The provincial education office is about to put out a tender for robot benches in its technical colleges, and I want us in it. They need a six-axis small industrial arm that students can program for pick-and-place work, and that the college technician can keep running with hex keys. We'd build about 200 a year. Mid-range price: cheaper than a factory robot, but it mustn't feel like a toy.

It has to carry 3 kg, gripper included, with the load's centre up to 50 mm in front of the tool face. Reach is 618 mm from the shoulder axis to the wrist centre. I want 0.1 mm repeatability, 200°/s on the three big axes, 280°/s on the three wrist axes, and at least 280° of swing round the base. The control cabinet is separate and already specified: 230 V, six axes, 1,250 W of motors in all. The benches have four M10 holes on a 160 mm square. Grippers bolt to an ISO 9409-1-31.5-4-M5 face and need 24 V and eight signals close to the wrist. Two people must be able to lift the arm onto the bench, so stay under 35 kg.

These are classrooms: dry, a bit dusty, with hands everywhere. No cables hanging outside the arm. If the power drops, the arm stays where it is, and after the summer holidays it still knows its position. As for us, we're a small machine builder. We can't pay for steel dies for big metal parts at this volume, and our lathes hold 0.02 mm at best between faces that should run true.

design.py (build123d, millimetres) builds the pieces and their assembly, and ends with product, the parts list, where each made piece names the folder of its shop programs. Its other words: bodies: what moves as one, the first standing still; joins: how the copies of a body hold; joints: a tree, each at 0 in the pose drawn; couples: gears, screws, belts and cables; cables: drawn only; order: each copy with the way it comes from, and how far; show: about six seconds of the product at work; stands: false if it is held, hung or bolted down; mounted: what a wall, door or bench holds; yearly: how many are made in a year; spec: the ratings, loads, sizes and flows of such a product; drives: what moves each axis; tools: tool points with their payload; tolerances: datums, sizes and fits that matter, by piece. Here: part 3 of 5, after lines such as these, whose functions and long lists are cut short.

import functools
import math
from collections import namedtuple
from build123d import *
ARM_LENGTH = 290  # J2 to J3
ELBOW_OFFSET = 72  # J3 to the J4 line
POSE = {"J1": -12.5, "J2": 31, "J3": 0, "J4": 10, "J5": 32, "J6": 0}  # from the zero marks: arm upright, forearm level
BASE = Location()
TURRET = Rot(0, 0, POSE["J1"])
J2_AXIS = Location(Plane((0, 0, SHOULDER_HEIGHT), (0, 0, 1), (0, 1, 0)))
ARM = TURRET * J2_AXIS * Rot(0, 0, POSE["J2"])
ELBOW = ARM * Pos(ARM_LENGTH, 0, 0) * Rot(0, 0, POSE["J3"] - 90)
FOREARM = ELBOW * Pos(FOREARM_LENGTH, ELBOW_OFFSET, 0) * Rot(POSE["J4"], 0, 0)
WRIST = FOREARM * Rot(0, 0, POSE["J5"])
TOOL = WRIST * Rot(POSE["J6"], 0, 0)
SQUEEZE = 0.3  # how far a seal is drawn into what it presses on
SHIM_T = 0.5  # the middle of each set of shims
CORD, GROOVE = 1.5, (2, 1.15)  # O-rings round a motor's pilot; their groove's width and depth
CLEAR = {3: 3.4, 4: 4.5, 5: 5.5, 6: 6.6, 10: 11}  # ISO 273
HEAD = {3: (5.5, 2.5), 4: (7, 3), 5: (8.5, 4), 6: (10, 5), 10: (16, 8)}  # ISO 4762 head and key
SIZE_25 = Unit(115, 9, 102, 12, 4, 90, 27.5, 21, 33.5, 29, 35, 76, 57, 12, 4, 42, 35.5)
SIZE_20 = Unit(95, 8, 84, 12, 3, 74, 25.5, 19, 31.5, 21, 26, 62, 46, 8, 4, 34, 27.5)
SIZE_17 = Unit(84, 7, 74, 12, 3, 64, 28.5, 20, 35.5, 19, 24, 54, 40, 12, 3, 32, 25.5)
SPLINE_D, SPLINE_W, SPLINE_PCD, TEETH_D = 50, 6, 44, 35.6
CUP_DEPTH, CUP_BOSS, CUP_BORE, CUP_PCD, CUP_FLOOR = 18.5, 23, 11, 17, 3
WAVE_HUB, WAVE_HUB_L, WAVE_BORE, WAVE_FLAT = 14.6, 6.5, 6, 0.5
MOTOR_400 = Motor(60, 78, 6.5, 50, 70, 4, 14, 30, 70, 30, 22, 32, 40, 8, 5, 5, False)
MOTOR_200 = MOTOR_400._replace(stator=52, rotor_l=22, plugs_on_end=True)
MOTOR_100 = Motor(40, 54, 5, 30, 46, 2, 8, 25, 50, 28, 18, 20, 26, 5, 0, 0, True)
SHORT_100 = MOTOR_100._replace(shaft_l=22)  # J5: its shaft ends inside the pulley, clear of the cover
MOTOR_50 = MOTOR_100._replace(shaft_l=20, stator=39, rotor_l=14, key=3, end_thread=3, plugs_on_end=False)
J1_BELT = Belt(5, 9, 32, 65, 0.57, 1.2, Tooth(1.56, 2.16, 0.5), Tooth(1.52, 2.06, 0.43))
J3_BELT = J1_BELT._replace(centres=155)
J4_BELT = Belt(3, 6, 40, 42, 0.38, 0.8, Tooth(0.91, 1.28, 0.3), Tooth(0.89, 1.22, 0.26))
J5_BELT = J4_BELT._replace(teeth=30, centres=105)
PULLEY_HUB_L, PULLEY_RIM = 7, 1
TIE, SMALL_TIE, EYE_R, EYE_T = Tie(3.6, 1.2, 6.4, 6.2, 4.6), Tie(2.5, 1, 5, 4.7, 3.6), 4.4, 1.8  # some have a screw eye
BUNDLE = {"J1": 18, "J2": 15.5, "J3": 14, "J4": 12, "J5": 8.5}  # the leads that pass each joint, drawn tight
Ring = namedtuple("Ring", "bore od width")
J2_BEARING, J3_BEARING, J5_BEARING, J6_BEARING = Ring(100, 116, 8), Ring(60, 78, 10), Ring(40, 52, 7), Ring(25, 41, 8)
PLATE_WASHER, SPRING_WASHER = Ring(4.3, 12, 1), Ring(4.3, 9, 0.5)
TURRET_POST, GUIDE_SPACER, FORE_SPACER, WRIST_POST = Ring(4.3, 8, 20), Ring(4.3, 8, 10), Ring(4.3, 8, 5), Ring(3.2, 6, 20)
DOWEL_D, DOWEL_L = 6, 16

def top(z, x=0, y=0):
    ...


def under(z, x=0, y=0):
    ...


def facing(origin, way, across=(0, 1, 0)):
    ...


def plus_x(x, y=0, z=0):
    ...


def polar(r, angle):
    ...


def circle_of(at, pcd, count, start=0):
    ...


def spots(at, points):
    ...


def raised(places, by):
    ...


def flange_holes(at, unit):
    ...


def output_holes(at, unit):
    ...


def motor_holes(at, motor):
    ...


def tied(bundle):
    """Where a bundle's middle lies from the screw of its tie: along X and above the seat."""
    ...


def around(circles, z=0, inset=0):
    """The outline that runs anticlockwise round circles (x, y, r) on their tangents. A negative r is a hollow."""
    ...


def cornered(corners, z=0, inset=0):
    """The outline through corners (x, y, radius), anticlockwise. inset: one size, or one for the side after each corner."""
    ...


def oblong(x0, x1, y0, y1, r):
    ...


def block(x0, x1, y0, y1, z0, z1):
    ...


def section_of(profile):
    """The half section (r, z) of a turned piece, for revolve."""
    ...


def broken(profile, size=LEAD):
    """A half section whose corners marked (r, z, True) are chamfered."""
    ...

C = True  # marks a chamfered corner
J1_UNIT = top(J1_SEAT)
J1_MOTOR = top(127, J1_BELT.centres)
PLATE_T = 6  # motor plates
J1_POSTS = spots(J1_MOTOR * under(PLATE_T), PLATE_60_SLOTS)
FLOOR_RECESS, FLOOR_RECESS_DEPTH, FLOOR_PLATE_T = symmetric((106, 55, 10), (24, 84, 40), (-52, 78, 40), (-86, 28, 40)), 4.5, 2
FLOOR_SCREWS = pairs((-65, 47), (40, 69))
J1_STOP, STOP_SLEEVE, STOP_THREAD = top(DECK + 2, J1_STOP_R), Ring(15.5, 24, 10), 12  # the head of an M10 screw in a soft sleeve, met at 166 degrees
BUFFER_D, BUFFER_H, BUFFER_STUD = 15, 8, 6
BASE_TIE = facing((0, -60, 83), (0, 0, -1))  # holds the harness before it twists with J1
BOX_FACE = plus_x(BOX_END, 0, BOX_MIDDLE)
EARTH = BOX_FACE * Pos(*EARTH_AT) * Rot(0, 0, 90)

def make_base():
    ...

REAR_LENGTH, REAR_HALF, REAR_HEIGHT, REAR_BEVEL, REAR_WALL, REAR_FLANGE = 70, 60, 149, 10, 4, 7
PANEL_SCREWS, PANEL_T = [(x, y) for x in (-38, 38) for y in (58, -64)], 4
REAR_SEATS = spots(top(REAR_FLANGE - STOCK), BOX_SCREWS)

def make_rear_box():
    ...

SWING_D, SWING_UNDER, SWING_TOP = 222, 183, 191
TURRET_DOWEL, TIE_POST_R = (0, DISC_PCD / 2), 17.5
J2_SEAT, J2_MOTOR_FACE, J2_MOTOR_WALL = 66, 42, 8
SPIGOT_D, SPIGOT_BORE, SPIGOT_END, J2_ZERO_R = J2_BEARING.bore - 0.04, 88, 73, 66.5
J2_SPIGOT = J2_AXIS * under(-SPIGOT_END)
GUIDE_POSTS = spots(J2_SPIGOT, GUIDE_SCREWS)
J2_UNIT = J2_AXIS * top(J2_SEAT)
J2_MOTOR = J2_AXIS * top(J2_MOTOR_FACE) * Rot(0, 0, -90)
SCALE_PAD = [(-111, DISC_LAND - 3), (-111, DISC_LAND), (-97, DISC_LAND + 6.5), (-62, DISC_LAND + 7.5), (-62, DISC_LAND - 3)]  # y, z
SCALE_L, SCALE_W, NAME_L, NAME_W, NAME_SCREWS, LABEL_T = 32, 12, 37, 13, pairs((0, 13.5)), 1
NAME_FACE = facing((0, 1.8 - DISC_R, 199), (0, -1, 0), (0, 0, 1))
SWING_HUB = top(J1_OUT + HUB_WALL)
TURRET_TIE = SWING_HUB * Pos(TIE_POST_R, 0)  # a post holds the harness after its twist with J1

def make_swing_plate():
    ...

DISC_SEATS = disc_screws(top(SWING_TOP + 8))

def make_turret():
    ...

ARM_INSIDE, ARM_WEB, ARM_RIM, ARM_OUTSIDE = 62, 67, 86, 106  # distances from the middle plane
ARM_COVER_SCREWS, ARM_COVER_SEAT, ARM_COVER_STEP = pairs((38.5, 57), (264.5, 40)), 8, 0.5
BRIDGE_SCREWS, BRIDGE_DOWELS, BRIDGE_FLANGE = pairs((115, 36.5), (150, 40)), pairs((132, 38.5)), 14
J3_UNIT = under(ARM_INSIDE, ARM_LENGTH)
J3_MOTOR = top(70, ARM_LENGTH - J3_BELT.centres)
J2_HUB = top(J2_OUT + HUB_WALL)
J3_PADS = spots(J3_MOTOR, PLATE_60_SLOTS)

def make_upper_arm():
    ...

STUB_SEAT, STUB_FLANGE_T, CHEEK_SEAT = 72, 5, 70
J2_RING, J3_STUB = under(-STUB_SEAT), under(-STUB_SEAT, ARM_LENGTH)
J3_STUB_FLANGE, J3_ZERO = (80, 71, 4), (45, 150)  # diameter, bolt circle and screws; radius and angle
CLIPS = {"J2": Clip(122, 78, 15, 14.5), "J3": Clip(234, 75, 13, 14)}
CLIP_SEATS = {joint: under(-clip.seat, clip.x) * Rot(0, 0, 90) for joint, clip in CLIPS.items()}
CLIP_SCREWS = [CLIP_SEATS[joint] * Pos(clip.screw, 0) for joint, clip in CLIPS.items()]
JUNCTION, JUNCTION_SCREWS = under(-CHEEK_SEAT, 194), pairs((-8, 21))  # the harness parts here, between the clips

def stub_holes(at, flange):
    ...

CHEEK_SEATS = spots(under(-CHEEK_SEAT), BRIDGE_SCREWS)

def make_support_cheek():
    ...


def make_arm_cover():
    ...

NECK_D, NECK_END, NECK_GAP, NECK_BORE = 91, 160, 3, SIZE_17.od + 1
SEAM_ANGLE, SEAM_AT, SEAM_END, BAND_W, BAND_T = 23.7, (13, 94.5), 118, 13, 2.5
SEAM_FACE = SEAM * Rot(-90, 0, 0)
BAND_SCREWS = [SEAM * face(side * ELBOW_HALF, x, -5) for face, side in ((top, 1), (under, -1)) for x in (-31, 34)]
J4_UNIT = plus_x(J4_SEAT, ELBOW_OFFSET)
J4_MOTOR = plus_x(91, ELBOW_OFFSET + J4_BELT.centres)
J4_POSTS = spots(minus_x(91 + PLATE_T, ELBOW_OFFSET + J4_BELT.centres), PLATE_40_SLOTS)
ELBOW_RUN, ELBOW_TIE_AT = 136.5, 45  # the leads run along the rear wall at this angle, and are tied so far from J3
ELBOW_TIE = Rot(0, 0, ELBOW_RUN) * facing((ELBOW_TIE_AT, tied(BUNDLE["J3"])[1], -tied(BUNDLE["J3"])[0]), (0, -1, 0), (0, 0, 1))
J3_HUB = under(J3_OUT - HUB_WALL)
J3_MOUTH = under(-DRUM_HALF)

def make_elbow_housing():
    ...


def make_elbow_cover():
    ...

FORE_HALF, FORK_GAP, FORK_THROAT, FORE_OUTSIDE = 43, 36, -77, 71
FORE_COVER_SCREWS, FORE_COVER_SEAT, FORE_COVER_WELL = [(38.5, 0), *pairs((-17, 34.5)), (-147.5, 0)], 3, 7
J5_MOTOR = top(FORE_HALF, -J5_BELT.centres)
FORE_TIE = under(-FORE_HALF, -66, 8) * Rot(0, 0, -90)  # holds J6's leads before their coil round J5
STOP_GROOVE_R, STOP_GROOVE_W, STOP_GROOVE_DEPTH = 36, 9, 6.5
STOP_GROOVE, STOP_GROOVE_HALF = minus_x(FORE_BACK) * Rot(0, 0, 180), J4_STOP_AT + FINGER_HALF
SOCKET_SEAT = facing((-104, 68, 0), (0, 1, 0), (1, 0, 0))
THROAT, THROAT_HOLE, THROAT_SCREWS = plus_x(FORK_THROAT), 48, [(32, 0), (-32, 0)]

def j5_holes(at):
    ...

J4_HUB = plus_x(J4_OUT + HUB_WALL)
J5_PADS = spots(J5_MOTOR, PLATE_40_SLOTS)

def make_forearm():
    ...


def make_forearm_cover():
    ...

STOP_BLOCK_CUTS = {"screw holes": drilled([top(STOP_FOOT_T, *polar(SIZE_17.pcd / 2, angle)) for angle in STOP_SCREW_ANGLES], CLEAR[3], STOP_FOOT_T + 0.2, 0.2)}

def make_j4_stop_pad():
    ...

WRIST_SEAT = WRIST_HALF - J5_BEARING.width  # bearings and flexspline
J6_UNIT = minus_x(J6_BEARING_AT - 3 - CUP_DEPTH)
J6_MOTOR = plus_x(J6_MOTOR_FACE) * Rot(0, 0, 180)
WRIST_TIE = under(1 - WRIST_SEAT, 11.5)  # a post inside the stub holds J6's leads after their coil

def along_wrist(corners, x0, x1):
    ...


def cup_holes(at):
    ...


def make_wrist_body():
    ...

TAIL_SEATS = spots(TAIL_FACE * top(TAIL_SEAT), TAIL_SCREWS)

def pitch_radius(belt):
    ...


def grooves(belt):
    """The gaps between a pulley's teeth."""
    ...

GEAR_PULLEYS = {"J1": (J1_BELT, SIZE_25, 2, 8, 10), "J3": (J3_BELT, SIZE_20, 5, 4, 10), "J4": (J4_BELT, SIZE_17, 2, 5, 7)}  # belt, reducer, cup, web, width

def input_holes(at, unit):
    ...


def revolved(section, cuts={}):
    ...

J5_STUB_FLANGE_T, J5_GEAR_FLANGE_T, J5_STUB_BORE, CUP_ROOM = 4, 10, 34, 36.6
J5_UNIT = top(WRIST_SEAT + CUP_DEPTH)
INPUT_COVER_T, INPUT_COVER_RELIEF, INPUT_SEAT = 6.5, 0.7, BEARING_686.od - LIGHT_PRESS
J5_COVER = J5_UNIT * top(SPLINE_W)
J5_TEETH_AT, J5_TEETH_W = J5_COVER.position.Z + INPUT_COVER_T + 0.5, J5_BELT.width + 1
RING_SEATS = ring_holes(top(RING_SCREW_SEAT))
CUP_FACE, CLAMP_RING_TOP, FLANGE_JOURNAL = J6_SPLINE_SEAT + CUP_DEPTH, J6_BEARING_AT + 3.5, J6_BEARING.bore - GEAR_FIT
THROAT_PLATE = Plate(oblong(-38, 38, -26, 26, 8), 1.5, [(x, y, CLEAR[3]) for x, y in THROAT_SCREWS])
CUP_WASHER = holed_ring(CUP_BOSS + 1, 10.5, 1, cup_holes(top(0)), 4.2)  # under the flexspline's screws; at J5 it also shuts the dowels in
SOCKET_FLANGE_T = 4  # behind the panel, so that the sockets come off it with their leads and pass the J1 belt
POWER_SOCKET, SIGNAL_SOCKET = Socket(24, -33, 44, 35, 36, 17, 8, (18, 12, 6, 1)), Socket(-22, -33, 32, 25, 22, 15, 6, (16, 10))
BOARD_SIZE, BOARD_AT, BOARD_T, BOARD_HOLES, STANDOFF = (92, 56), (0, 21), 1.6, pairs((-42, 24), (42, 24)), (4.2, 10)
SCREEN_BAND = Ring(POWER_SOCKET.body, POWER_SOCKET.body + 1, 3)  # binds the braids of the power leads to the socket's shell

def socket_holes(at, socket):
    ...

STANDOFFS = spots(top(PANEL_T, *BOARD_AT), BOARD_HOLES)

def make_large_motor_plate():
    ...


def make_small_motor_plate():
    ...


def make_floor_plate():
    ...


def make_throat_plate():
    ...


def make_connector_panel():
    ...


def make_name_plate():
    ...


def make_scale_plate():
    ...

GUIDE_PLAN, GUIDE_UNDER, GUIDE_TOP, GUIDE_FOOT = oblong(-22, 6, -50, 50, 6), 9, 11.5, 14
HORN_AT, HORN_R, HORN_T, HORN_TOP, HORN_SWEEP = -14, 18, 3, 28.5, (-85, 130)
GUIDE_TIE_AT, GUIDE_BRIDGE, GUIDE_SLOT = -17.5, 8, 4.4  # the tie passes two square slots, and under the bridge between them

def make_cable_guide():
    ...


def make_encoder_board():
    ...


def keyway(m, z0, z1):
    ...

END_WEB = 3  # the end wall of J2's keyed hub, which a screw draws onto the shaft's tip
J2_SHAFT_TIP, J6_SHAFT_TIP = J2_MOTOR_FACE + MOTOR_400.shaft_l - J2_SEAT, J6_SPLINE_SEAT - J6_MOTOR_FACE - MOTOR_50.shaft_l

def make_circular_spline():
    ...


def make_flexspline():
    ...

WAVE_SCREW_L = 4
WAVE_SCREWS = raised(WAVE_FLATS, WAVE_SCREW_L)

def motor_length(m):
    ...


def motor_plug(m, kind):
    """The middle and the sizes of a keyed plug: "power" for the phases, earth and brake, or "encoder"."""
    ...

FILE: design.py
def encoder_cap(m):
    front, r = -m.stator - m.brake, m.frame / 2 - 2
    return section_of(broken([(0, front - m.encoder), (r, front - m.encoder, C), (r, front), (m.shaft / 2 + 0.5, front), (m.shaft / 2 + 0.5, front - 8), (0, front - 8)], 2))


def make_motor_encoder(m):
    with BuildPart() as encoder:
        revolve(encoder_cap(m))
        root = Vector(0, 0, 2) if m.plugs_on_end else Vector(0, -8, 0)
        for middle, size in (motor_plug(m, "power"), motor_plug(m, "encoder")):
            with Locations(middle + root / 2):
                Box(*[s + abs(more) for s, more in zip(size, root)])
    return encoder.part


# J2's sockets face the open end of the turret's spigot. Their angled plugs stand out of it, and latch on the side away from the motor.
J2_PLUGS = {"power": (-10, 14), "encoder": (10, 12)}  # place across the motor's flat, and width
SOCKET_L, PLUG_L, PLUG_NOSE, PLUG_LEAD_AT = 11, 10, 6, 6
LATCH_W, LATCH_T, LATCH_L, BARB = 5, 1, 7, 0.5


def j2_socket(kind):
    """On the motor: Z points out of the socket, and Y away from the axis."""
    m = MOTOR_400
    return Pos(0, (m.frame + m.plug) / 2, PLUG_L - 1 - motor_length(m)) * Rot(0, 180, 0) * Pos(J2_PLUGS[kind][0], 0)


def plug_nose(kind, play):
    """Keyed by one larger corner."""
    x, y = J2_PLUGS[kind][1] / 2 - 1.5 + play, MOTOR_400.plug / 2 - 1.6 + play
    return Solid.extrude(Face(cornered([(-x, -y, 2), (x, -y, 0.5), (x, y, 0.5), (-x, y, 0.5)])), (0, 0, -PLUG_NOSE - play))


def make_j2_motor_encoder():
    half = MOTOR_400.plug / 2
    with BuildPart() as encoder:
        revolve(encoder_cap(MOTOR_400))
        for kind, (_, width) in J2_PLUGS.items():
            add(block(-width / 2, width / 2, -3 * half, half, -SOCKET_L, 0).moved(j2_socket(kind)))
            add(plug_nose(kind, 0.1).moved(j2_socket(kind)), mode=Mode.SUBTRACT)
            add(block(-LATCH_W / 2 - 0.2, LATCH_W / 2 + 0.2, half - BARB - 0.1, half, -LATCH_L - 0.2, 2.1 - LATCH_L).moved(j2_socket(kind)), mode=Mode.SUBTRACT)
    return encoder.part


def make_j2_plug(kind):
    width, half = J2_PLUGS[kind][1], MOTOR_400.plug / 2
    arm, back, root = half + 0.1, half + 0.1 + LATCH_T, PLUG_L / 2
    with BuildPart() as plug:
        add(block(-width / 2, width / 2, -half, half, 0, PLUG_L))
        add(plug_nose(kind, 0))
        with BuildSketch(Plane.YZ):
            Polygon((half, root), (arm + 0.3, root), (arm, 0), (arm, 2.4 - LATCH_L), (half - BARB, 1.8 - LATCH_L), (half - BARB, 1.2 - LATCH_L), (arm, -LATCH_L), (back, -LATCH_L), (back + 0.3, PLUG_L), (half, PLUG_L), align=None)
        extrude(amount=LATCH_W / 2, both=True)
    return plug.part


def make_motor_rotor(m):
    r, back, middle = m.shaft / 2, -m.stator - m.brake - 7, -m.stator / 2
    with BuildPart() as rotor:
        revolve(section_of(broken([(0, back), (r, back), (r, middle - m.rotor_l / 2), (m.rotor_d / 2, middle - m.rotor_l / 2), (m.rotor_d / 2, middle + m.rotor_l / 2), (r, middle + m.rotor_l / 2), (r, m.shaft_l, C), (0, m.shaft_l)])))
        if m.key:
            add(block(-m.key / 2, m.key / 2, 0, r + 0.4 * m.key, 0.3 * m.shaft_l, 0.9 * m.shaft_l))
            with Locations((0, 0, m.shaft_l)):
                Hole(m.end_thread / 2, 2.5 * m.end_thread)
        else:
            with Locations((r, 0, m.shaft_l)):
                Box(1, m.shaft, 38, mode=Mode.SUBTRACT)
    return rotor.part


def pulley_screw(m):
    """Where a motor pulley's set screw stands, and its length."""
    tip, length = (m.shaft / 2, 8) if m.frame == 60 else (m.shaft / 2 - 0.5, 6)
    return plus_x(tip + length, 0, PULLEY_HUB_L / 2), length


def belt_middle(belt):
    return PULLEY_HUB_L + PULLEY_RIM + (belt.width + 1) / 2


def make_motor_pulley(belt, m):
    tip, hub, teeth_at, face = pitch_radius(belt) - belt.land, m.frame / 4, PULLEY_HUB_L + PULLEY_RIM, belt.width + 1
    rim, end, gaps = tip + 2.3, teeth_at + face + PULLEY_RIM, Pos(0, 0, teeth_at) * grooves(belt)
    with BuildPart() as pulley:
        revolve(section_of([(m.shaft / 2, 0), (hub, 0), (hub, PULLEY_HUB_L), (rim, PULLEY_HUB_L), (rim, teeth_at), (tip, teeth_at), (tip, teeth_at + face), (rim, teeth_at + face), (rim, end), (m.shaft / 2, end)]))
        extrude(gaps, face, mode=Mode.SUBTRACT)
        with Locations(plus_x(hub, 0, PULLEY_HUB_L / 2)):
            Hole(2, hub)
        if m.key:
            add(keyway(m, 0, end), mode=Mode.SUBTRACT)
    return pulley.part

def make_belt(belt):
    """The first pulley turns about the origin, the second at x = centres."""
    r, run = pitch_radius(belt), belt.centres

    def along(s, h):
        half, s = divmod(s, run + math.pi * r)
        x, y = (s, r + h) if s < run else (run + (r + h) * math.sin((s - run) / r), (r + h) * math.cos((s - run) / r))
        return (run - x, -y) if half % 2 else (x, y)

    def tooth(s):
        """From land to land: a root fillet, the round crest, and the other fillet."""
        (half, deep, corner), land = belt.tooth, 0.05 - belt.land
        bulge = corner * (1 - math.sqrt(0.5))
        side = [(half + corner, land), (half + bulge, land - bulge), (half, land - corner)]
        return [along(s + u, h) for u, h in [*[(-u, h) for u, h in side], (0, land - deep), *side[::-1]]]

    teeth = [tooth((k + 0.5) * belt.pitch) for k in range(round(2 * run / belt.pitch) + belt.teeth)]
    edges = [edge for a, b in zip(teeth, teeth[1:] + teeth[:1]) for edge in (*[Edge.make_three_point_arc(*a[k : k + 3]) for k in (0, 2, 4)], Edge.make_line(a[-1], b[0]))]
    inside = Face(Wire(edges))
    with BuildPart() as loop:
        with BuildSketch():
            with Locations((run / 2, 0)):
                SlotCenterToCenter(run, 2 * (r + belt.back))
            add(inside, mode=Mode.SUBTRACT)
        extrude(amount=belt.width / 2, both=True)
    return loop.part


def bearing_ring(ring, side):
    # One ring of a rolling bearing; the row of balls or rollers is drawn on the inner one
    middle, depth, w = (ring.bore + ring.od) / 4, (ring.od - ring.bore) / 2, ring.width
    land, skin = middle + side * 0.12 * depth, (ring.od if side > 0 else ring.bore) / 2
    row = middle + 0.25 * depth + 0.02 * side
    return revolved(broken([(skin, 0, C), (land, 0), (land, 0.3 * w - 0.03 * side), (row, 0.42 * w - 0.03 * side), (row, 0.58 * w + 0.03 * side), (land, 0.7 * w + 0.03 * side), (land, w), (skin, w, C)], 0.2))


def miniature_ring(ring, side):
    """One ring of a 68-series ball bearing."""
    land = ring.bore / 2 + (0.37 if side > 0 else 0.32) * (ring.od - ring.bore) / 2
    skin = [(ring.od / 2, ring.width, C), (ring.od / 2, 0, C)] if side > 0 else [(ring.bore / 2, ring.width), (ring.bore / 2, 0)]
    return revolved(broken([(land, 0), (land, ring.width), *skin], 0.3))


def make_shaft_seal(seal):
    r, od, w = seal.bore / 2, (seal.od + SQUEEZE * seal.width / 4) / 2, seal.width  # ISO 6194 allows for the press fit
    across = lambda share: r + share * (od - r)
    return revolved([(od, 0), (od, w), (across(0.2), w), (across(0.2), 0.7 * w), (r - SQUEEZE * w / 4, 0.3 * w), (across(0.2), 0.06 * w), (across(0.37), 0.06 * w), (across(0.37), 0.72 * w), (across(0.75), 0.72 * w), (across(0.75), 0)])


def make_gap_seal():
    """Turned to size by the seal maker, and pressed into the neck. Only a thin greased lip, which bends, runs on the forearm."""
    r, seat, rim, heel, lip, reach = SIZE_17.pcd / 2 + 3.6, (NECK_BORE + SQUEEZE) / 2, NECK_D / 2 - 1, 1.2, 0.7, NECK_GAP + SQUEEZE
    return revolved([(r, -4), (seat, -4), (seat, 0), (rim, 0), (rim, heel), (r + lip, heel), (r + 2, reach), (r + 2 - lip, reach), (r, heel)])


def make_o_ring(m):
    with BuildPart() as ring:
        Torus((m.pilot + CORD) / 2, CORD / 2)
    return ring.part


def make_buffer_plate():
    return revolved([(0, -BUFFER_STUD), (2, -BUFFER_STUD), (2, 0), (BUFFER_D / 2, 0), (BUFFER_D / 2, 1.5), (0, 1.5)])


def make_buffer_rubber():
    return revolved(broken([(0, 1.5), (BUFFER_D / 2, 1.5), (BUFFER_D / 2, BUFFER_H, C), (0, BUFFER_H)], 1))


TOOL_SOCKET_H, TOOL_SOCKET_THREAD = 32, 10


def make_tool_socket():
    h = TOOL_SOCKET_H
    with BuildPart() as socket:
        revolve(section_of(broken([(0, -TOOL_SOCKET_THREAD), (10, -TOOL_SOCKET_THREAD, C), (10, 0), (9.5, 0), (9.5, h - 10), (10.5, h - 10), (10.5, h - 2, C), (9.5, h - 2), (9.5, h, C), (8, h), (8, h - 9), (0, h - 9)])))
        with BuildSketch():
            RegularPolygon(11, 6, major_radius=False)
        extrude(amount=3)
        with Locations((0, 0, h - 6)):
            with PolarLocations(5, 10):
                Cylinder(0.5, 6)
    return socket.part


def make_panel_socket(s):
    with BuildPart() as socket:
        with BuildSketch():
            RectangleRounded(s.flange, s.flange, 4)
            with GridLocations(s.holes, s.holes, 2, 2):
                Circle(1.5, mode=Mode.SUBTRACT)
        extrude(amount=-SOCKET_FLANGE_T)
        revolve(section_of(broken([(0, -s.back), (s.body / 2, -s.back, C), (s.body / 2, s.front, C), (s.body / 2 - 2, s.front), (s.body / 2 - 2, PANEL_T), (0, PANEL_T)])))
        with Locations((0, 0, PANEL_T + 3)):
            for count in s.pins:
                with PolarLocations((s.body / 2 - 4.5) * count / s.pins[0] * (count > 1), count):
                    Cylinder(0.6, 6)
            with Locations((0, s.body / 2 - 2, 0)):
                Box(2, 1.6, 6)  # the key
    return socket.part


JUNCTION_L, JUNCTION_W, JUNCTION_H, JUNCTION_FOOT = 14, 33, 22, 2  # each half of the plug in the cheek


def junction_nose(play):
    """Keyed by one larger corner."""
    y, z0, z1 = JUNCTION_W / 2 - 2 + play, 2 - play, JUNCTION_H - 2 + play
    return along_wrist([(-y, z0, 1), (y, z0, 1), (y, z1, 5), (-y, z1, 1)], -8 - play, 0)


def make_harness_socket():
    with BuildPart() as socket:
        add(along_wrist(oblong(-JUNCTION_W / 2, JUNCTION_W / 2, 0, JUNCTION_H, 1), -JUNCTION_L, 0))
        add(block(-JUNCTION_L, -2, -26, 26, 0, JUNCTION_FOOT))
        add(junction_nose(0.1), mode=Mode.SUBTRACT)
        with Locations(*JUNCTION_SCREWS):
            Hole(CLEAR[4] / 2)
    return socket.part


def make_harness_plug():
    with BuildPart() as plug:
        add(along_wrist(oblong(-JUNCTION_W / 2, JUNCTION_W / 2, 0.5, JUNCTION_H, 1), 0, JUNCTION_L))
        add(junction_nose(0))
    return plug.part


def make_ring(ring):
    """A washer, spacer or sleeve."""
    return revolved([(ring.bore / 2, 0), (ring.od / 2, 0), (ring.od / 2, ring.width), (ring.bore / 2, ring.width)])


def make_eye_tie(bundle):
    """A cable tie with a screw eye, drawn tight; the leads run along Y."""
    t, (x, z) = TIE, tied(bundle)
    with BuildPart() as tie:
        with BuildSketch():
            Circle(EYE_R)
            with Locations((EYE_R / 2 + 0.5, 0)):
                Rectangle(EYE_R + 1, t.head_w)
            Circle(EYE_R / 2, mode=Mode.SUBTRACT)
        extrude(amount=EYE_T)
        add(block(EYE_R, EYE_R + t.head_h, -EYE_R, EYE_R, 0, t.head_l))
        with BuildSketch(Plane.XZ), Locations((x, z)):
            Circle(bundle / 2 + t.thickness)
            Rectangle(bundle / 2 + t.thickness, bundle / 2 + t.thickness, align=Align.MAX)
            Circle(bundle / 2, mode=Mode.SUBTRACT)
            Rectangle(bundle / 2, bundle / 2, align=Align.MAX, mode=Mode.SUBTRACT)
        extrude(amount=t.width / 2, both=True)
    return tie.part


def make_strap(t, circles, head_at):
    """A cable tie, drawn tight round circles (x, y, r). Its head stands on the first, at an angle."""
    x, y, r = circles[0]
    band = Face(around(circles, -t.width / 2, -t.thickness), [around(circles, -t.width / 2)])
    with BuildPart() as tie:
        extrude(band, t.width, dir=(0, 0, 1))
        with Locations(Pos(x, y) * Rot(0, 0, head_at) * Pos(r + (t.thickness + t.head_h) / 2, 0)):
            Box(t.head_h, t.head_l, t.head_w)
    return tie.part


def post_tie(t, post, bundle, head_at):
    """Round a post at the origin and a bundle on its -x side."""
    return make_strap(t, [(-(post.od + bundle) / 2, 0, bundle / 2), (0, 0, post.od / 2)], head_at)


def make_motor_tie():
    """Round J5's brake and the leads on its -x side."""
    half, r, bundle = MOTOR_100.frame / 2, 6, BUNDLE["J4"] / 2
    return make_strap(TIE, [(r - half, r - half, r), (half - r, r - half, r), (half - r, half - r, r), (r - half, half - r, r), (-half - bundle, 0, bundle)], 255)


GUIDE_RUN = GUIDE_TOP + BUNDLE["J2"] / 2


def make_guide_tie():
    """Round the leads that cross J2 and the guide's bridge, which lies toward -Y."""
    half, under_deck = GUIDE_BRIDGE / 2 - 0.1, GUIDE_UNDER + 0.1
    return make_strap(TIE, [(0, GUIDE_RUN, BUNDLE["J2"] / 2), (-half, under_deck, 0.2), (half, under_deck, 0.2)], 0)


CLIP_W, CLIP_T, CLIP_LINER, CLIP_BEND, CLIP_HOLE, CLIP_WIDE = 12, 0.8, 1.5, 1.5, 5.3, 14.4  # P-clips, DIN 3016; the leads run along Y
CLIP_LEGS, CLIP_LINER_RUN, CLIP_LINER_ARC = 2 * CLIP_T + 0.2, 6.2, 290


def clip_axis(clip):
    return clip.d / 2 + CLIP_LINER + CLIP_T


def make_clip_band(clip):
    axis, leg_end, upper, bend = clip_axis(clip), clip.screw + CLIP_W / 2, CLIP_LEGS - CLIP_T / 2, CLIP_BEND + CLIP_T / 2
    r = axis - CLIP_T / 2
    fall = math.degrees(math.asin((axis - upper - bend) / (r + bend)))
    heel = polar(r + bend, fall)[0]
    with BuildPart() as band:
        with BuildLine(Plane.XZ) as path:
            Line((leg_end, CLIP_T / 2), (0, CLIP_T / 2))
            CenterArc((0, axis), r, -90, -270 - fall)
            CenterArc((heel, upper + bend), bend, 180 - fall, 90 + fall)
            Line((heel, upper), (leg_end, upper))
        with BuildSketch(Plane(origin=(leg_end, 0, CLIP_T / 2), x_dir=(0, 1, 0), z_dir=(-1, 0, 0))):
            Rectangle(CLIP_W, CLIP_T)
        sweep(path=path.line)
        with Locations((clip.screw, 0)):
            Cylinder(CLIP_HOLE / 2, 10, mode=Mode.SUBTRACT)
        fillet(band.edges().filter_by(Axis.Z).group_by(Axis.X)[-1], 0.4 * CLIP_W)
    return band.part


def make_clip_liner(clip):
    with BuildPart() as liner:
        with BuildSketch(Plane.YZ) as channel:  # it grips the band's edges
            with Locations((0, CLIP_LINER / 2)):
                Rectangle(CLIP_WIDE, 2 * CLIP_T + CLIP_LINER)
            with Locations((0, CLIP_T / 2)):
                Rectangle(CLIP_W + 0.1, CLIP_T + 0.1, mode=Mode.SUBTRACT)
            with Locations((0, -0.5)):
                Rectangle(CLIP_W - 4, 1.2, mode=Mode.SUBTRACT)
        extrude(amount=CLIP_LINER_RUN)
        revolve(channel.sketch, axis=Axis((0, 0, clip_axis(clip)), (0, 1, 0)), revolution_arc=CLIP_LINER_ARC)
        split(bisect_by=Plane.XY)  # the screw presses the lips flat on the seat
    return liner.part


CRIMP_HOLE, CRIMP_B, CRIMP_T, CRIMP_F, CRIMP_H = 4.3, 8, 0.75, 7, 10  # crimp ring terminal M4: hole, ring, thickness, axis to sleeve, sleeve
CRIMP_BARREL, CRIMP_BARREL_L, CRIMP_SLEEVE = 3.3, 4.8, 4.3


def make_earth_terminal_ring():
    with BuildPart() as terminal:
        with BuildSketch():
            Circle(CRIMP_B / 2)
            with Locations((CRIMP_F / 2 - 0.1, 0)):
                Rectangle(CRIMP_F - 0.2, 0.85 * CRIMP_BARREL)  # the neck, which runs into the barrel
            Circle(CRIMP_HOLE / 2, mode=Mode.SUBTRACT)
        extrude(amount=CRIMP_T)
        with BuildSketch(Plane.YZ.offset(CRIMP_F - 0.8)):
            with Locations((0, CRIMP_BARREL / 2)):
                Circle(CRIMP_BARREL / 2)
                Circle(CRIMP_BARREL / 2 - CRIMP_T, mode=Mode.SUBTRACT)
        extrude(amount=CRIMP_BARREL_L)
    return terminal.part


def make_earth_terminal_sleeve():
    with BuildPart() as sleeve:
        with BuildSketch(Plane.YZ.offset(CRIMP_F)):
            with Locations((0, CRIMP_BARREL / 2)):
                Circle(CRIMP_SLEEVE / 2)
                Circle(CRIMP_BARREL / 2 + 0.03, mode=Mode.SUBTRACT)
        extrude(amount=CRIMP_H)
        fillet(sleeve.edges().filter_by(GeomType.CIRCLE).group_by(Axis.X)[-1].sort_by(SortBy.RADIUS)[-1], 0.2)
    return sleeve.part


def make_dowel(d, length):
    return revolved(broken([(0, 0), (d / 2, 0, C), (d / 2, length, C), (0, length)], d / 10))


@functools.cache
def make_screw(standard, d, length):
    head, key = HEAD[d]
    shank = [(0, -length), (d / 2 - 0.12 * d, -length), (d / 2, 0.12 * d - length), (d / 2, 0)]
    crown, high, key = {
        "ISO4762": ([(head / 2, 0), (head / 2, 0.9 * d), (0.45 * head, d)], d, key),
        "ISO7380": ([(0.95 * d, 0), (0.95 * d, 0.08 * d), (0.86 * d, 0.22 * d), (0.39 * d, 0.55 * d)], 0.55 * d, key - 0.5),
        "ISO4026": ([], 0, d / 2),
    }[standard]
    with BuildPart() as screw:
        revolve(section_of([*shank, *crown, (0, high)]))
        with BuildSketch(Plane.XY.offset(high)):
            RegularPolygon(key / 2, 6, major_radius=False)
        extrude(amount=-0.5 * d, mode=Mode.SUBTRACT)
    return screw.part


# ================================================================ where the parts sit
J1_PULLEY, J3_PULLEY, J4_PULLEY = J1_UNIT * under(-SIZE_25.back), ARM * J3_UNIT * under(-SIZE_20.back), ELBOW * J4_UNIT * under(-SIZE_17.back)
J6_AXIS, J6_OUTPUT = WRIST * plus_x(0), TOOL * plus_x(0)
CUP_WASHERS = [WRIST * top(WRIST_SEAT + CUP_FLOOR), J6_OUTPUT * under(CUP_FACE - CUP_FLOOR)]
PANEL_AT = BOX_FACE * top(REAR_LENGTH)
BOARD = PANEL_AT * under(PANEL_T - STANDOFF[1], *BOARD_AT)
SCALE_SLOPE = math.degrees(math.atan2(SCALE_PAD[2][1] - SCALE_PAD[1][1], SCALE_PAD[2][0] - SCALE_PAD[1][0]))
SCALE_AT = TURRET * Pos(0, *SCALE_PAD[1]) * Rot(SCALE_SLOPE, 0, 0) * Pos(0, SCALE_W / 2 + 1.5)
MOTORS = {"J1": (J1_MOTOR, MOTOR_400), "J2": (TURRET * J2_MOTOR, MOTOR_400), "J3": (ARM * J3_MOTOR, MOTOR_200), "J4": (ELBOW * J4_MOTOR, MOTOR_100), "J5": (FOREARM * J5_MOTOR, SHORT_100), "J6": (WRIST * J6_MOTOR, MOTOR_50)}
J2_INPUT, J6_INPUT = MOTORS["J2"][0] * top(J2_SEAT - J2_MOTOR_FACE), WRIST * J6_UNIT
O_RINGS = {joint: MOTORS[joint][0] * top(GROOVE[1] / 2) for joint in ("J2", "J6")}
GUIDE, GUIDE_WASHERS = TURRET * J2_SPIGOT, [TURRET * post * top(GUIDE_SPACER.width) for post in GUIDE_POSTS]
J2_SOCKETS = {kind: MOTORS["J2"][0] * j2_socket(kind) for kind in J2_PLUGS}
FORE_EYE, MOTOR_TIE, TURRET_STRAP, WRIST_STRAP = FORE_TIE * top(FORE_SPACER.width), J5_MOTOR * top(-70), TURRET_TIE * top(15), WRIST_TIE * top(12)
DOWELS = [*[ARM * place * top(-DOWEL_L / 2) for place in spots(top(-ARM_INSIDE), BRIDGE_DOWELS)], TURRET * top(SWING_TOP - DOWEL_L / 2, *TURRET_DOWEL)]
J4_FLANGE = ELBOW * J4_UNIT * top(SIZE_17.flange)
STOP_BLOCK, J4_SCREWS = J4_FLANGE * Rot(0, 0, 180), flange_holes(J4_FLANGE, SIZE_17)
STOP_PADS = [FOREARM * STOP_GROOVE * Rot(0, 0, side * STOP_GROOVE_HALF) * top(-STOP_GROOVE_DEPTH, STOP_GROOVE_R) * Rot(0, 0, 90 - side * 90) for side in (1, -1)]
J5_BELT_AT = FOREARM * top(J5_TEETH_AT + J5_TEETH_W / 2) * Rot(0, 0, 180)


def belt_plane(joint, pulley):
    _, _, cup, _, width = GEAR_PULLEYS[joint]
    return pulley * top(width / 2 - cup)


BELTS = {"J1": (belt_plane("J1", J1_PULLEY), J1_BELT), "J3": (belt_plane("J3", J3_PULLEY) * Rot(0, 0, 180), J3_BELT), "J4": (belt_plane("J4", J4_PULLEY), J4_BELT), "J5": (J5_BELT_AT, J5_BELT)}


def motor_pulley_at(joint):
    (motor, _), (plane, belt) = MOTORS[joint], BELTS[joint]
    return motor * top((motor.inverse() * plane).position.Z - belt_middle(belt))


def on(frame, places, lift=0):
    return [frame * place for place in raised(places, lift)]


PLATE_WASHERS = {"J1": raised(J1_POSTS, PLATE_T), "J3": on(ARM, J3_PADS, PLATE_T), "J4": on(ELBOW, J4_POSTS, PLATE_T), "J5": on(FOREARM, J5_PADS, PLATE_T)}


def motor_screws(joint):
    at, motor = MOTORS[joint]
    return [place * under(-motor.flange) for place in motor_holes(at, motor)]


def pulley_screws(joint, pulley):
    return input_holes(pulley * top(GEAR_PULLEYS[joint][3]), GEAR_PULLEYS[joint][1])


# Screws by their job: standard, thread, length, the body they ride on, and their places.
# Cap screws are class 12.9, button heads 10.9; those that clamp metal to metal go in with medium thread lock, which also seals the threads that open into a gear.
# The screws of the J5 and J6 gears and of the J6 motor are drawn up crosswise while the wave generator is turned slowly, so that each part centres itself in its play.
# J2's gear is greased through its hub, J5's and J6's as they are built; the joint faces round them get flange sealant.
CAP, BUTTON, SET = "ISO4762", "ISO7380", "ISO4026"
SCREWS = {
    "Floor plate screw": (BUTTON, 4, 10, "base", spots(under(FLOOR_RECESS_DEPTH - FLOOR_PLATE_T), FLOOR_SCREWS)),
    "Rear box screw": (CAP, 5, 16, "base", on(BOX_FACE, REAR_SEATS)),
    "Panel screw": (BUTTON, 4, 12, "base", spots(PANEL_AT * top(PANEL_T), PANEL_SCREWS)),
    "Socket screw": (BUTTON, 3, 8, "base", [place for s in (POWER_SOCKET, SIGNAL_SOCKET) for place in socket_holes(PANEL_AT * top(PANEL_T), s)]),
    "Board screw": (BUTTON, 3, 6, "base", spots(BOARD * top(BOARD_T), BOARD_HOLES)),
    "Earth screw": (BUTTON, 4, 10, "base", [EARTH * top(CRIMP_T + SPRING_WASHER.width)]),
    "Base tie screw": (BUTTON, 4, 10, "base", [BASE_TIE * top(EYE_T)]),
    "J1 stop screw": (CAP, 10, 16, "base", [J1_STOP]),
    "J1 reducer screw": (CAP, 4, 16, "base", flange_holes(J1_UNIT * top(SIZE_25.flange), SIZE_25)),
    "J1 pulley screw": (CAP, 3, 12, "J1 input", pulley_screws("J1", J1_PULLEY)),
    "J1 motor screw": (CAP, 4, 12, "base", motor_screws("J1")),
    "J1 plate screw": (CAP, 4, 16, "base", raised(PLATE_WASHERS["J1"], PLATE_WASHER.width)),
    "J1 output screw": (CAP, 4, 16, "turret", output_holes(TURRET * SWING_HUB, SIZE_25)),
    "Turret post screw": (BUTTON, 4, 25, "turret", [TURRET * TURRET_TIE * top(TURRET_POST.width)]),
    "Turret screw": (CAP, 5, 16, "turret", on(TURRET, DISC_SEATS)),
    "Name plate screw": (BUTTON, 3, 6, "turret", spots(TURRET * NAME_FACE * top(LABEL_T), NAME_SCREWS)),
    "J2 reducer screw": (CAP, 4, 16, "turret", flange_holes(TURRET * J2_UNIT * top(SIZE_25.flange), SIZE_25)),
    "J2 end screw": (CAP, MOTOR_400.end_thread, 12, "J2 rotor", [J2_INPUT * top(J2_SHAFT_TIP + END_WEB)]),
    "J2 motor screw": (CAP, 4, 12, "turret", motor_screws("J2")),
    "Guide screw": (BUTTON, 4, 20, "turret", raised(GUIDE_WASHERS, PLATE_WASHER.width)),
    "J2 output screw": (CAP, 4, 16, "upper arm", output_holes(ARM * J2_HUB, SIZE_25)),
    "J2 grease screw": (CAP, 6, 8, "upper arm", [ARM * J2_HUB]),
    "Cheek screw": (CAP, 6, 20, "upper arm", on(ARM, CHEEK_SEATS)),
    "Stub screw": (CAP, 4, 12, "upper arm", on(ARM, stub_holes(J3_STUB, J3_STUB_FLANGE), STUB_FLANGE_T)),
    "Clip screw": (BUTTON, 5, 8, "upper arm", on(ARM, CLIP_SCREWS, CLIP_LEGS)),
    "Harness socket screw": (BUTTON, 4, 8, "upper arm", spots(ARM * JUNCTION * top(JUNCTION_FOOT), JUNCTION_SCREWS)),
    "Far arm cover screw": (CAP, 4, 16, "upper arm", spots(ARM * top(ARM_RIM + ARM_COVER_SEAT), ARM_COVER_SCREWS)),
    "Near arm cover screw": (CAP, 4, 16, "upper arm", spots(ARM * under(-ARM_RIM - ARM_COVER_SEAT), ARM_COVER_SCREWS)),
    "J3 reducer screw": (CAP, 3, 16, "upper arm", flange_holes(ARM * J3_UNIT * top(SIZE_20.flange), SIZE_20)),
    "J3 pulley screw": (CAP, 3, 8, "J3 input", pulley_screws("J3", J3_PULLEY)),
    "J3 motor screw": (CAP, 4, 12, "upper arm", motor_screws("J3")),
    "J3 plate screw": (CAP, 4, 14, "upper arm", raised(PLATE_WASHERS["J3"], PLATE_WASHER.width)),
    "J3 output screw": (CAP, 4, 16, "elbow", output_holes(ELBOW * J3_HUB, SIZE_20)),
    "Far elbow cover screw": (BUTTON, 3, 10, "elbow", on(ELBOW, BAND_SCREWS[:2], BAND_T)),
    "Near elbow cover screw": (BUTTON, 3, 10, "elbow", on(ELBOW, BAND_SCREWS[2:], BAND_T)),
    "Elbow tie screw": (BUTTON, 4, 10, "elbow", [ELBOW * ELBOW_TIE * top(EYE_T)]),
    "J4 stop screw": (CAP, 3, 20, "elbow", on(STOP_BLOCK, STOP_BLOCK_CUTS["screw holes"].places)),
    "J4 reducer screw": (CAP, 3, 16, "elbow", J4_SCREWS[:4] + J4_SCREWS[8:]),
    "J4 pulley screw": (CAP, 3, 10, "J4 input", pulley_screws("J4", J4_PULLEY)),
    "J4 motor screw": (CAP, 4, 10, "elbow", motor_screws("J4")),
    "J4 plate screw": (CAP, 4, 14, "elbow", raised(PLATE_WASHERS["J4"], PLATE_WASHER.width)),
    "J4 output screw": (CAP, 3, 16, "forearm", output_holes(FOREARM * J4_HUB, SIZE_17)),
    "Throat plate screw": (BUTTON, 3, 6, "forearm", spots(FOREARM * THROAT * top(THROAT_PLATE.thickness), THROAT_SCREWS)),
    "Far forearm cover screw": (CAP, 3, 10, "forearm", spots(FOREARM * top(FORE_HALF + FORE_COVER_SEAT), FORE_COVER_SCREWS)),
    "Near forearm cover screw": (CAP, 3, 10, "forearm", spots(FOREARM * under(-FORE_HALF - FORE_COVER_SEAT), FORE_COVER_SCREWS)),
    "J5 housing screw": (CAP, 3, 16, "forearm", j5_holes(FOREARM * top(FORE_HALF + J5_GEAR_FLANGE_T))),
    "J5 stub screw": (CAP, 3, 10, "forearm", j5_holes(FOREARM * under(-FORE_HALF - SHIM_T - J5_STUB_FLANGE_T))),
    "Forearm tie screw": (BUTTON, 4, 12, "forearm", [FOREARM * FORE_EYE * top(EYE_T)]),
    "J5 spline screw": (CAP, 3, 18, "forearm", circle_of(FOREARM * J5_COVER * top(INPUT_COVER_T), SPLINE_PCD, 6)),
    "J5 flexspline screw": (CAP, 4, 10, "wrist", cup_holes(CUP_WASHERS[0] * top(CUP_WASHER.thickness))),
    "J5 wave generator screw": (SET, 3, WAVE_SCREW_L, "J5 input", on(FOREARM * J5_UNIT, WAVE_SCREWS)),
    "J5 motor screw": (CAP, 4, 10, "forearm", motor_screws("J5")),
    "J5 plate screw": (CAP, 4, 14, "forearm", raised(PLATE_WASHERS["J5"], PLATE_WASHER.width)),
    "J6 motor screw": (CAP, 4, 10, "wrist", motor_screws("J6")),
    "J6 wave generator screw": (CAP, MOTOR_50.end_thread, 8, "J6 rotor", [J6_INPUT * under(-WAVE_HUB_L)]),
    "J6 spline screw": (CAP, 3, 12, "wrist", circle_of(WRIST * J6_UNIT * top(SPLINE_W), SPLINE_PCD, 6)),
    "J6 flexspline screw": (CAP, 4, 16, "flange", cup_holes(CUP_WASHERS[1] * top(CUP_WASHER.thickness))),
    "Ring screw": (CAP, 3, 20, "wrist", on(J6_AXIS, RING_SEATS)),
    "Wrist cap screw": (CAP, 3, 10, "wrist", on(WRIST, TAIL_SEATS)),
    "Wrist post screw": (BUTTON, 3, 25, "wrist", [WRIST * WRIST_TIE * top(WRIST_POST.width)]),
    **{f"{j} pulley set screw": (SET, 4, pulley_screw(MOTORS[j][1])[1], f"{j} rotor", [motor_pulley_at(j) * pulley_screw(MOTORS[j][1])[0]]) for j in BELTS},
}


def screws(name):
    standard, d, length, _, places = SCREWS[name]
    return [place * make_screw(standard, d, length) for place in places]


# ================================================================ harness
# Supply, from the control cabinet, which is left out (230 V, 2 kVA; its stop button and guard switch cut the drives and the brake rail):
#   six servo drives, 230 V three-phase output: J1, J2 2.9 A (8.7 A peak), J3 1.5 A (4.5), J4, J5 1.1 A (3.3), J6 0.7 A (2.1) -> power socket -> one power lead to each motor
#   each drive guards its motor against overload, by current and time
#   brake rail 24 V 2 A, one switched output to each brake (0.3 A) -> power socket -> the same leads, which also carry the earth core to each motor's frame
#   earth: power socket and its shell (panel, rear box) -> earth lead, 1.5 mm2 -> earth screw in the base; each other link through its motor's frame, on a masked seat (0.06 ohm at the wrist, core and braid together)
#   encoder rail 5 V 1 A and each drive's RS-485 input -> signal socket -> board lead -> encoder battery board -> one shielded lead to each encoder (0.1 A)
#   3.6 V cell on that board -> the encoder leads: it keeps the turn counts while the cabinet is off
#   tool rail 24 V 1 A and eight inputs and outputs -> signal socket -> tool lead -> tool socket on the forearm
#   screens: each power braid -> band on the power socket's shell; each encoder's screen -> pin 7 of its plug on the board -> plated holes and standoffs -> panel -> that shell and earth
#   every screen has a contact of its own in the plug in the cheek and in its motor's plug, and ends on the motor's frame; the panel is bare under sockets and standoffs
# A power lead is 4 x 0.5 and 2 x 0.25 mm2 of fine-stranded wire with thin 600 V ETFE walls, in a braid and a polyurethane jacket. Each core has a pin of its own in the power socket.
# The harness is made and tested in two halves, which meet at a plug in the support cheek; the upper one is drawn out whole for a change of the J4 belt.
# Its contacts are crimped beforehand, and click into their housings once the leads are through a joint. It is held dry on both sides of every joint, and greased between.
LEADS = {**{f"J{k} {kind}": d for k in range(1, 7) for kind, d in (("power", 5), ("encoder", 3.5))}, "tool": 4}
ENCODER_PLUGS = {f"J{k + 1} encoder": (15 * k - 37.5, 2) for k in range(6)}  # on the board
BOARD_PLUG, BOARD_PLUG_H = (1, 19), 7


def beyond(joint):
    """The leads that pass this joint."""
    return [name for name in LEADS if (name[:2] > joint if name != "tool" else joint < "J5")]


def bundled(joint, only=None):
    """Where each lead that passes a joint lies in their round bundle; a thick one has the tool lead in its middle."""
    names = beyond(joint)
    rim = names[:-1] if len(names) > 5 else names
    return {name: polar((BUNDLE[joint] - LEADS[name]) / 2, 360 * rim.index(name) / len(rim)) if name in rim else (0, 0) for name in only or names}


def across_j2(thick=1, wide=1, only=None):
    """The bundle that crosses J2, with J3's leads toward the motors; it can be pressed flat."""
    turned_lay = {name: Vector(at).rotate(Axis.Z, -45) for name, at in bundled("J2", only).items()}
    return {name: (thick * at.X, -wide * at.Y) for name, at in turned_lay.items()}


def leg(body, frame, lay, corners, radius=16, across=(0, 1, 0)):
    """A stretch of the harness on one link: one lead, or several as they lie side by side, through corners, which are rounded."""
    corners, lay = [Vector(c) for c in corners], {lay: (0, 0)} if isinstance(lay, str) else lay
    ways = [(b - a).normalized() for a, b in zip(corners, corners[1:])]
    side = (Vector(across) - ways[0] * ways[0].dot(Vector(across))).normalized()
    stations = [(corners[0], ways[0], side)]
    for corner, a, b in zip(corners[1:], ways, ways[1:]):
        angle, turn = a.get_angle(b), Axis((0, 0, 0), a.cross(b))
        start, inward = corner - a * radius * math.tan(math.radians(angle / 2)), a.rotate(turn, 90) * radius
        stations += [(start + inward - inward.rotate(turn, share * angle), a.rotate(turn, share * angle), side.rotate(turn, share * angle)) for share in (0, 0.5, 1)]
        side = stations[-1][2]
    stations.append((corners[-1], ways[-1], side))
    stations = [s for s, before in zip(stations, [None, *stations]) if not before or (s[0] - before[0]).length > 2]
    return {name: [(body, frame * facing(at, heading, x) * Pos(u, v)) for at, heading, x in stations] for name, (u, v) in lay.items()}


def end(body, name, place):
    return {name: [(body, place)]}


def on_plugs(body, joint, heading):
    """The ends of a motor's two leads on its plugs; heading is in the motor's frame."""
    at, m = MOTORS[joint]
    face = lambda middle, size: Location(Plane(middle - Vector(*[h * s / 2 for h, s in zip(heading, size)]), z_dir=heading))
    return {f"{joint} {kind}": [(body, at * face(*motor_plug(m, kind)))] for kind in ("power", "encoder")}


def behind(socket, x=0, y=0):
    return PANEL_AT * under(-socket.back, socket.x + x, socket.y + y)


def through(tie, bundle):
    """The middle of the bundle in a tie with a screw eye."""
    x, z = tied(BUNDLE[bundle])
    return (tie * top(z, x)).position

J2_RUN, J3_RUN = [-clip.seat - clip_axis(clip) for clip in CLIPS.values()]
MOTOR_RUN, HORN_RUN, J2_PLUG_R = -MOTOR_400.frame / 2 - 6.8, -SPIGOT_END - GUIDE_RUN, (MOTOR_400.frame + MOTOR_400.plug) / 2
J2_SIDE_RUN, J2_PLUG_RUN = MOTOR_400.frame / 2 + 5, J2_MOTOR_FACE + j2_socket("power").position.Z - PLUG_LEAD_AT
(_, BASE_RUN, BASE_LEVEL), (_, FORE_RUN, FORE_LEVEL) = through(BASE_TIE, "J1"), through(FORE_EYE, "J5")
TURRET_RUN, STRAP_RUN = TIE_POST_R - (TURRET_POST.od + BUNDLE["J1"]) / 2, J5_MOTOR.position.X - (MOTOR_100.frame + BUNDLE["J4"]) / 2
WRIST_RUN, JUNCTION_X = WRIST_TIE.position.X - (WRIST_POST.od + BUNDLE["J5"]) / 2, JUNCTION.position.X
BOW = [(*polar(HORN_AT + 3, -POSE["J2"]), HORN_RUN), (*polar(-1, -POSE["J2"]), HORN_RUN), (27, -34, HORN_RUN), (68, -34, HORN_RUN), (99, 0, J2_RUN)]
# In the base each lead hangs in a loop, so that the panel comes away by 90 mm for a change of the cell.
HARNESS = [
    *[end("base", f"J{k + 1} power", behind(POWER_SOCKET, *polar(10, 60 * k))) for k in range(6)],
    *[end("base", name, BOARD * top(BOARD_T + BOARD_PLUG_H, *at)) for name, at in ENCODER_PLUGS.items()],
    end("base", "tool", behind(SIGNAL_SOCKET, 0, -5)),
    leg("base", BASE, "J1 power", [(190, 34, 49), (166, 34, 49), (166, 30, 128), (118, 30, 128), (118, 35, 69), (72.5, 34, 69), (72.5, 34, 40)]),
    leg("base", BASE, "J1 encoder", [(192, -37.5, 101), (176, -37.5, 101), (176, -40, 26), (154, 36, 26), (156, 23, 100), (112, 23, 100), (99, 35, 100), (57.5, 34, 100), (57.5, 34, 40)], 12),
    on_plugs("base", "J1", (0, 0, -1)),
    leg("base", BASE, bundled("J1"), [(142, 10, BASE_LEVEL), (115, 10, BASE_LEVEL), (115, 10, 138), (115, BASE_RUN, 138), (115, BASE_RUN, BASE_LEVEL), (-60, BASE_RUN, BASE_LEVEL), (-60, 14, BASE_LEVEL), (0, 0, BASE_LEVEL), (0, 0, 130)], 25, (0, 0, 1)),
    leg("turret", TURRET, bundled("J1"), [(0, 0, 180), (0, 0, 200)], across=(0, -1, 0)),
    leg("turret", TURRET, bundled("J1"), [(TURRET_RUN, 0, 225), (TURRET_RUN, 0, 231)], across=(0, -1, 0)),
    # J2's own leads hang loose beside the motor, come out of the spigot along its side flats, and curve round the encoder to their plugs.
    *[leg("turret", TURRET * J2_AXIS, f"J2 {kind}", [(-54, side * 16, -10), (-34, side * 46, -20), (3, side * J2_SIDE_RUN, -20), (3, side * J2_SIDE_RUN, J2_PLUG_RUN), (J2_PLUG_R, side * J2_SIDE_RUN, J2_PLUG_RUN), (J2_PLUG_R, at + side * width / 2, J2_PLUG_RUN)], 15.4)
      for side, (kind, (at, width)) in zip((-1, 1), J2_PLUGS.items())],
    leg("turret", TURRET, bundled("J1", beyond("J2")), [(TURRET_RUN, 0, 240), (TURRET_RUN, 0, 272), (TURRET_RUN, -25, 272)], 24, (0, -1, 0)),
    # Along the motor's lower flat and round its end to the guide's tie. Then a free bow of 155 mm; at J2's stops its middle needs 140, and its outer lead 151.
    leg("turret", TURRET * J2_AXIS, across_j2(0.68, 1.4), [(MOTOR_RUN, 0, -56), (MOTOR_RUN, 0, 1 - SPIGOT_END)], across=(1, 0, 0)),
    leg("turret", TURRET * J2_AXIS, across_j2(), [(GUIDE_TIE_AT, 0, HORN_RUN), (HORN_AT, 0, HORN_RUN)], across=(0, 0, 1)),
    leg("upper arm", ARM, across_j2(), [*BOW, (CLIPS["J2"].x + CLIP_WIDE / 2, 0, J2_RUN)], 30, (0, 0, 1)),
    leg("upper arm", ARM, "J3 power", [(133, -3.7, -84.1), (149, -3.7, -84.1), (149, -3.7, -64)]),
    on_plugs("upper arm", "J3", (0, 0, 1)),
    leg("upper arm", ARM, across_j2(only=beyond("J3")), [(JUNCTION_X - JUNCTION_L - 8, 0, J3_RUN), (JUNCTION_X - JUNCTION_L, 0, J3_RUN)], across=(0, 0, 1)),
]
UPPER_HARNESS = [
    leg("upper arm", ARM, bundled("J3"), [(JUNCTION_X + JUNCTION_L, 0, J3_RUN), (ARM_LENGTH, 0, J3_RUN), (ARM_LENGTH, 0, -60)], 21, (0, -1, 0)),
    leg("elbow", ELBOW, bundled("J3"), [(0, 0, -22), (0, 0, 0), (*polar(ELBOW_TIE_AT + 3, ELBOW_RUN), 0)], 21, polar(1, ELBOW_RUN - 90)),
    leg("elbow", ELBOW, "J4 power", [(-48, 58, -6), (-58, 80, -6), (-58, 114, -6), (-30, 116, -6)]),
    leg("elbow", ELBOW, "J4 encoder", [(-50, 58, 6), (-60, 80, 6), (-60, 114, 6), (-30, 116, 6)]),
    on_plugs("elbow", "J4", (0, 0, 1)),
    leg("elbow", ELBOW, bundled("J3", beyond("J4")), [(*polar(ELBOW_TIE_AT + 7, ELBOW_RUN), 0), (ELBOW_OFFSET / math.tan(math.radians(ELBOW_RUN)), ELBOW_OFFSET, 0), (0, ELBOW_OFFSET, 0)], 20.5, polar(1, ELBOW_RUN - 90)),
    leg("elbow", ELBOW, bundled("J4"), [(50, ELBOW_OFFSET, 0), (80, ELBOW_OFFSET, 0)], across=(0, -1, 0)),
    leg("forearm", FOREARM, bundled("J4"), [(-175, 0, 0), (STRAP_RUN, 0, 0), (STRAP_RUN, 0, -29)], 19, (0, -1, 0)),
    leg("forearm", FOREARM, "J5 power", [(-131.5, -5, -39), (-132.5, -6, -56.5), (-114, -6, -56)], 15.5),
    leg("forearm", FOREARM, "J5 encoder", [(-134.5, 0, -40), (-134, 5, -56), (-116, 6, -55.5)], 12),
    on_plugs("forearm", "J5", (1, 0, 0)),
    leg("forearm", FOREARM, "J6 power", [(-133, 5, -39), (-133, 10, -60), (-112, 18, -59)], 15),
    leg("forearm", FOREARM, "J6 encoder", [(-128.5, 6, -39), (-128, 15, -57), (-112, 23, -56.5)], 12),
    leg("forearm", FOREARM, "tool", [(-127.5, -1, -33), (-128, -1, -47), (-133, 30, -47), (-133, 30, 0), (-104, 30, 0), (-104, SOCKET_SEAT.position.Y - TOOL_SOCKET_THREAD, 0)], 13),
    # Past the forearm's tie, J6's leads make one loose turn round J5, which winds and unwinds as the wrist tilts.
    leg("forearm", FOREARM, bundled("J5"), [(-90, FORE_RUN, FORE_LEVEL), (-50, FORE_RUN, FORE_LEVEL), (22, 23, -57), (22, -23, -56), (-40, -23, -55), (-40, -5.5, -55)], 17, (0, -1, 0)),
    leg("wrist", WRIST, bundled("J5"), [(-5, 15.5, -53.5), (WRIST_RUN, 0, -53.5), (WRIST_RUN, 0, -23), (-20, 0, -23)], 15, (-0.4, -0.2, -0.9)),
    on_plugs("wrist", "J6", (0, 0, -1)),
]
EARTH_LEAD = [("base", EARTH * plus_x(CRIMP_F - 0.8 + CRIMP_BARREL_L, 0, CRIMP_BARREL / 2)), ("base", EARTH * plus_x(CRIMP_F + CRIMP_H + 2, 0, CRIMP_BARREL / 2)), *leg("base", BASE, "earth", [(143, -22, 62), (146, -26, 134), (180, -47, 134), (180, -47, 70), (180, 24, 70), (180, 24, 50), (192, 24, 50)], 10)["earth"], ("base", behind(POWER_SOCKET) * Rot(180, 0, 0))]
BOARD_LEAD = [("base", behind(SIGNAL_SOCKET, 0, 3)), ("base", facing((180, -11, 68), (0, 0.5, 1))), ("base", BOARD * under(BOARD_T + BOARD_PLUG_H, *BOARD_PLUG))]


def point(place):
    return [round(v, 3) for v in place.position]


def way(place, direction=(0, 0, 1)):
    return [round(v, 5) for v in (place * Pos(*direction)).position - place.position]


def cable(d, stations, finish="black rubber"):
    return {"d": d, "finish": finish, "through": [[body, point(place), way(place)] for body, place in stations]}


CABLES = [*[cable(LEADS[name], [s for stretch in half for s in stretch.get(name, [])]) for half, names in ((HARNESS, LEADS), (UPPER_HARNESS, beyond("J3"))) for name in names], cable(5, BOARD_LEAD), cable(3, EARTH_LEAD, "green plastic")]


if __name__ == "__main__":
    arm_cover, forearm_cover, large_plate, small_plate = make_arm_cover(), make_forearm_cover(), make_large_motor_plate(), make_small_motor_plate()
    spline, flexspline = make_circular_spline(), make_flexspline()
    large_pulley, stop_pad, standoff, dowel = make_motor_pulley(J1_BELT, MOTOR_400), make_j4_stop_pad(), make_ring(Ring(3, *STANDOFF)), make_dowel(DOWEL_D, DOWEL_L)
    j2_bearing = ARM * J2_RING * top(-J2_BEARING.width)
    j3_bearing = ELBOW * J3_MOUTH * top(-J3_BEARING.width - 1)
    j5_bearings = [WRIST * top(WRIST_SEAT), WRIST * under(-WRIST_SEAT)]
    assembly = Compound(children=[
        BASE * make_base(),  # Base-1
        BASE * under(FLOOR_RECESS_DEPTH) * make_floor_plate(),  # Floor plate-1
        BOX_FACE * make_rear_box(),  # Rear box-1
        PANEL_AT * make_connector_panel(),  # Connector panel-1
        PANEL_AT * top(0, POWER_SOCKET.x, POWER_SOCKET.y) * make_panel_socket(POWER_SOCKET),  # Power socket-1
        PANEL_AT * top(0, SIGNAL_SOCKET.x, SIGNAL_SOCKET.y) * make_panel_socket(SIGNAL_SOCKET),  # Signal socket-1
        PANEL_AT * under(-SOCKET_FLANGE_T, POWER_SOCKET.x, POWER_SOCKET.y) * make_ring(SCREEN_BAND),  # Screen band-1
        *[PANEL_AT * place * under(0) * standoff for place in STANDOFFS],  # Standoff
        BOARD * make_encoder_board(),  # Encoder battery board-1
        TURRET * make_swing_plate(),  # Swing plate-1
        TURRET * make_turret(),  # Turret-1
        TURRET * NAME_FACE * make_name_plate(),  # Name plate-1
        SCALE_AT * make_scale_plate(),  # Scale plate-1
        ARM * make_upper_arm(),  # Upper arm-1
        ARM * make_support_cheek(),  # Support cheek-1
        *[place * dowel for place in DOWELS],  # Dowel
        *[ARM * place * arm_cover for place in (top(ARM_RIM), under(-ARM_RIM))],  # Arm cover
        ARM * CLIP_SEATS["J2"] * make_clip_band(CLIPS["J2"]),  # J2 clip band-1
        ARM * CLIP_SEATS["J2"] * make_clip_liner(CLIPS["J2"]),  # J2 clip liner-1
        ARM * CLIP_SEATS["J3"] * make_clip_band(CLIPS["J3"]),  # J3 clip band-1
        ARM * CLIP_SEATS["J3"] * make_clip_liner(CLIPS["J3"]),  # J3 clip liner-1
        GUIDE * make_cable_guide(),  # Cable guide-1
        *[TURRET * place * make_ring(GUIDE_SPACER) for place in GUIDE_POSTS],  # Guide spacer
        *[place * make_ring(PLATE_WASHER) for place in GUIDE_WASHERS],  # Guide washer
        GUIDE * plus_x(GUIDE_TIE_AT) * make_guide_tie(),  # Guide tie-1
        J2_SOCKETS["power"] * make_j2_plug("power"),  # J2 power plug-1
        J2_SOCKETS["encoder"] * make_j2_plug("encoder"),  # J2 encoder plug-1
        ARM * JUNCTION * make_harness_socket(),  # Harness socket-1
        ARM * JUNCTION * make_harness_plug(),  # Harness plug-1
        ELBOW * make_elbow_housing(),  # Elbow housing-1
        ELBOW * SEAM_FACE * make_elbow_cover(),  # Elbow cover-1
        FOREARM * make_forearm(),  # Forearm-1
        *[FOREARM * place * forearm_cover for place in (top(FORE_HALF), under(-FORE_HALF))],  # Forearm cover
        FOREARM * THROAT * make_throat_plate(),  # Throat plate-1
        FOREARM * SOCKET_SEAT * make_tool_socket(),  # Tool socket-1
        WRIST * make_wrist_body(),  # Wrist body-1
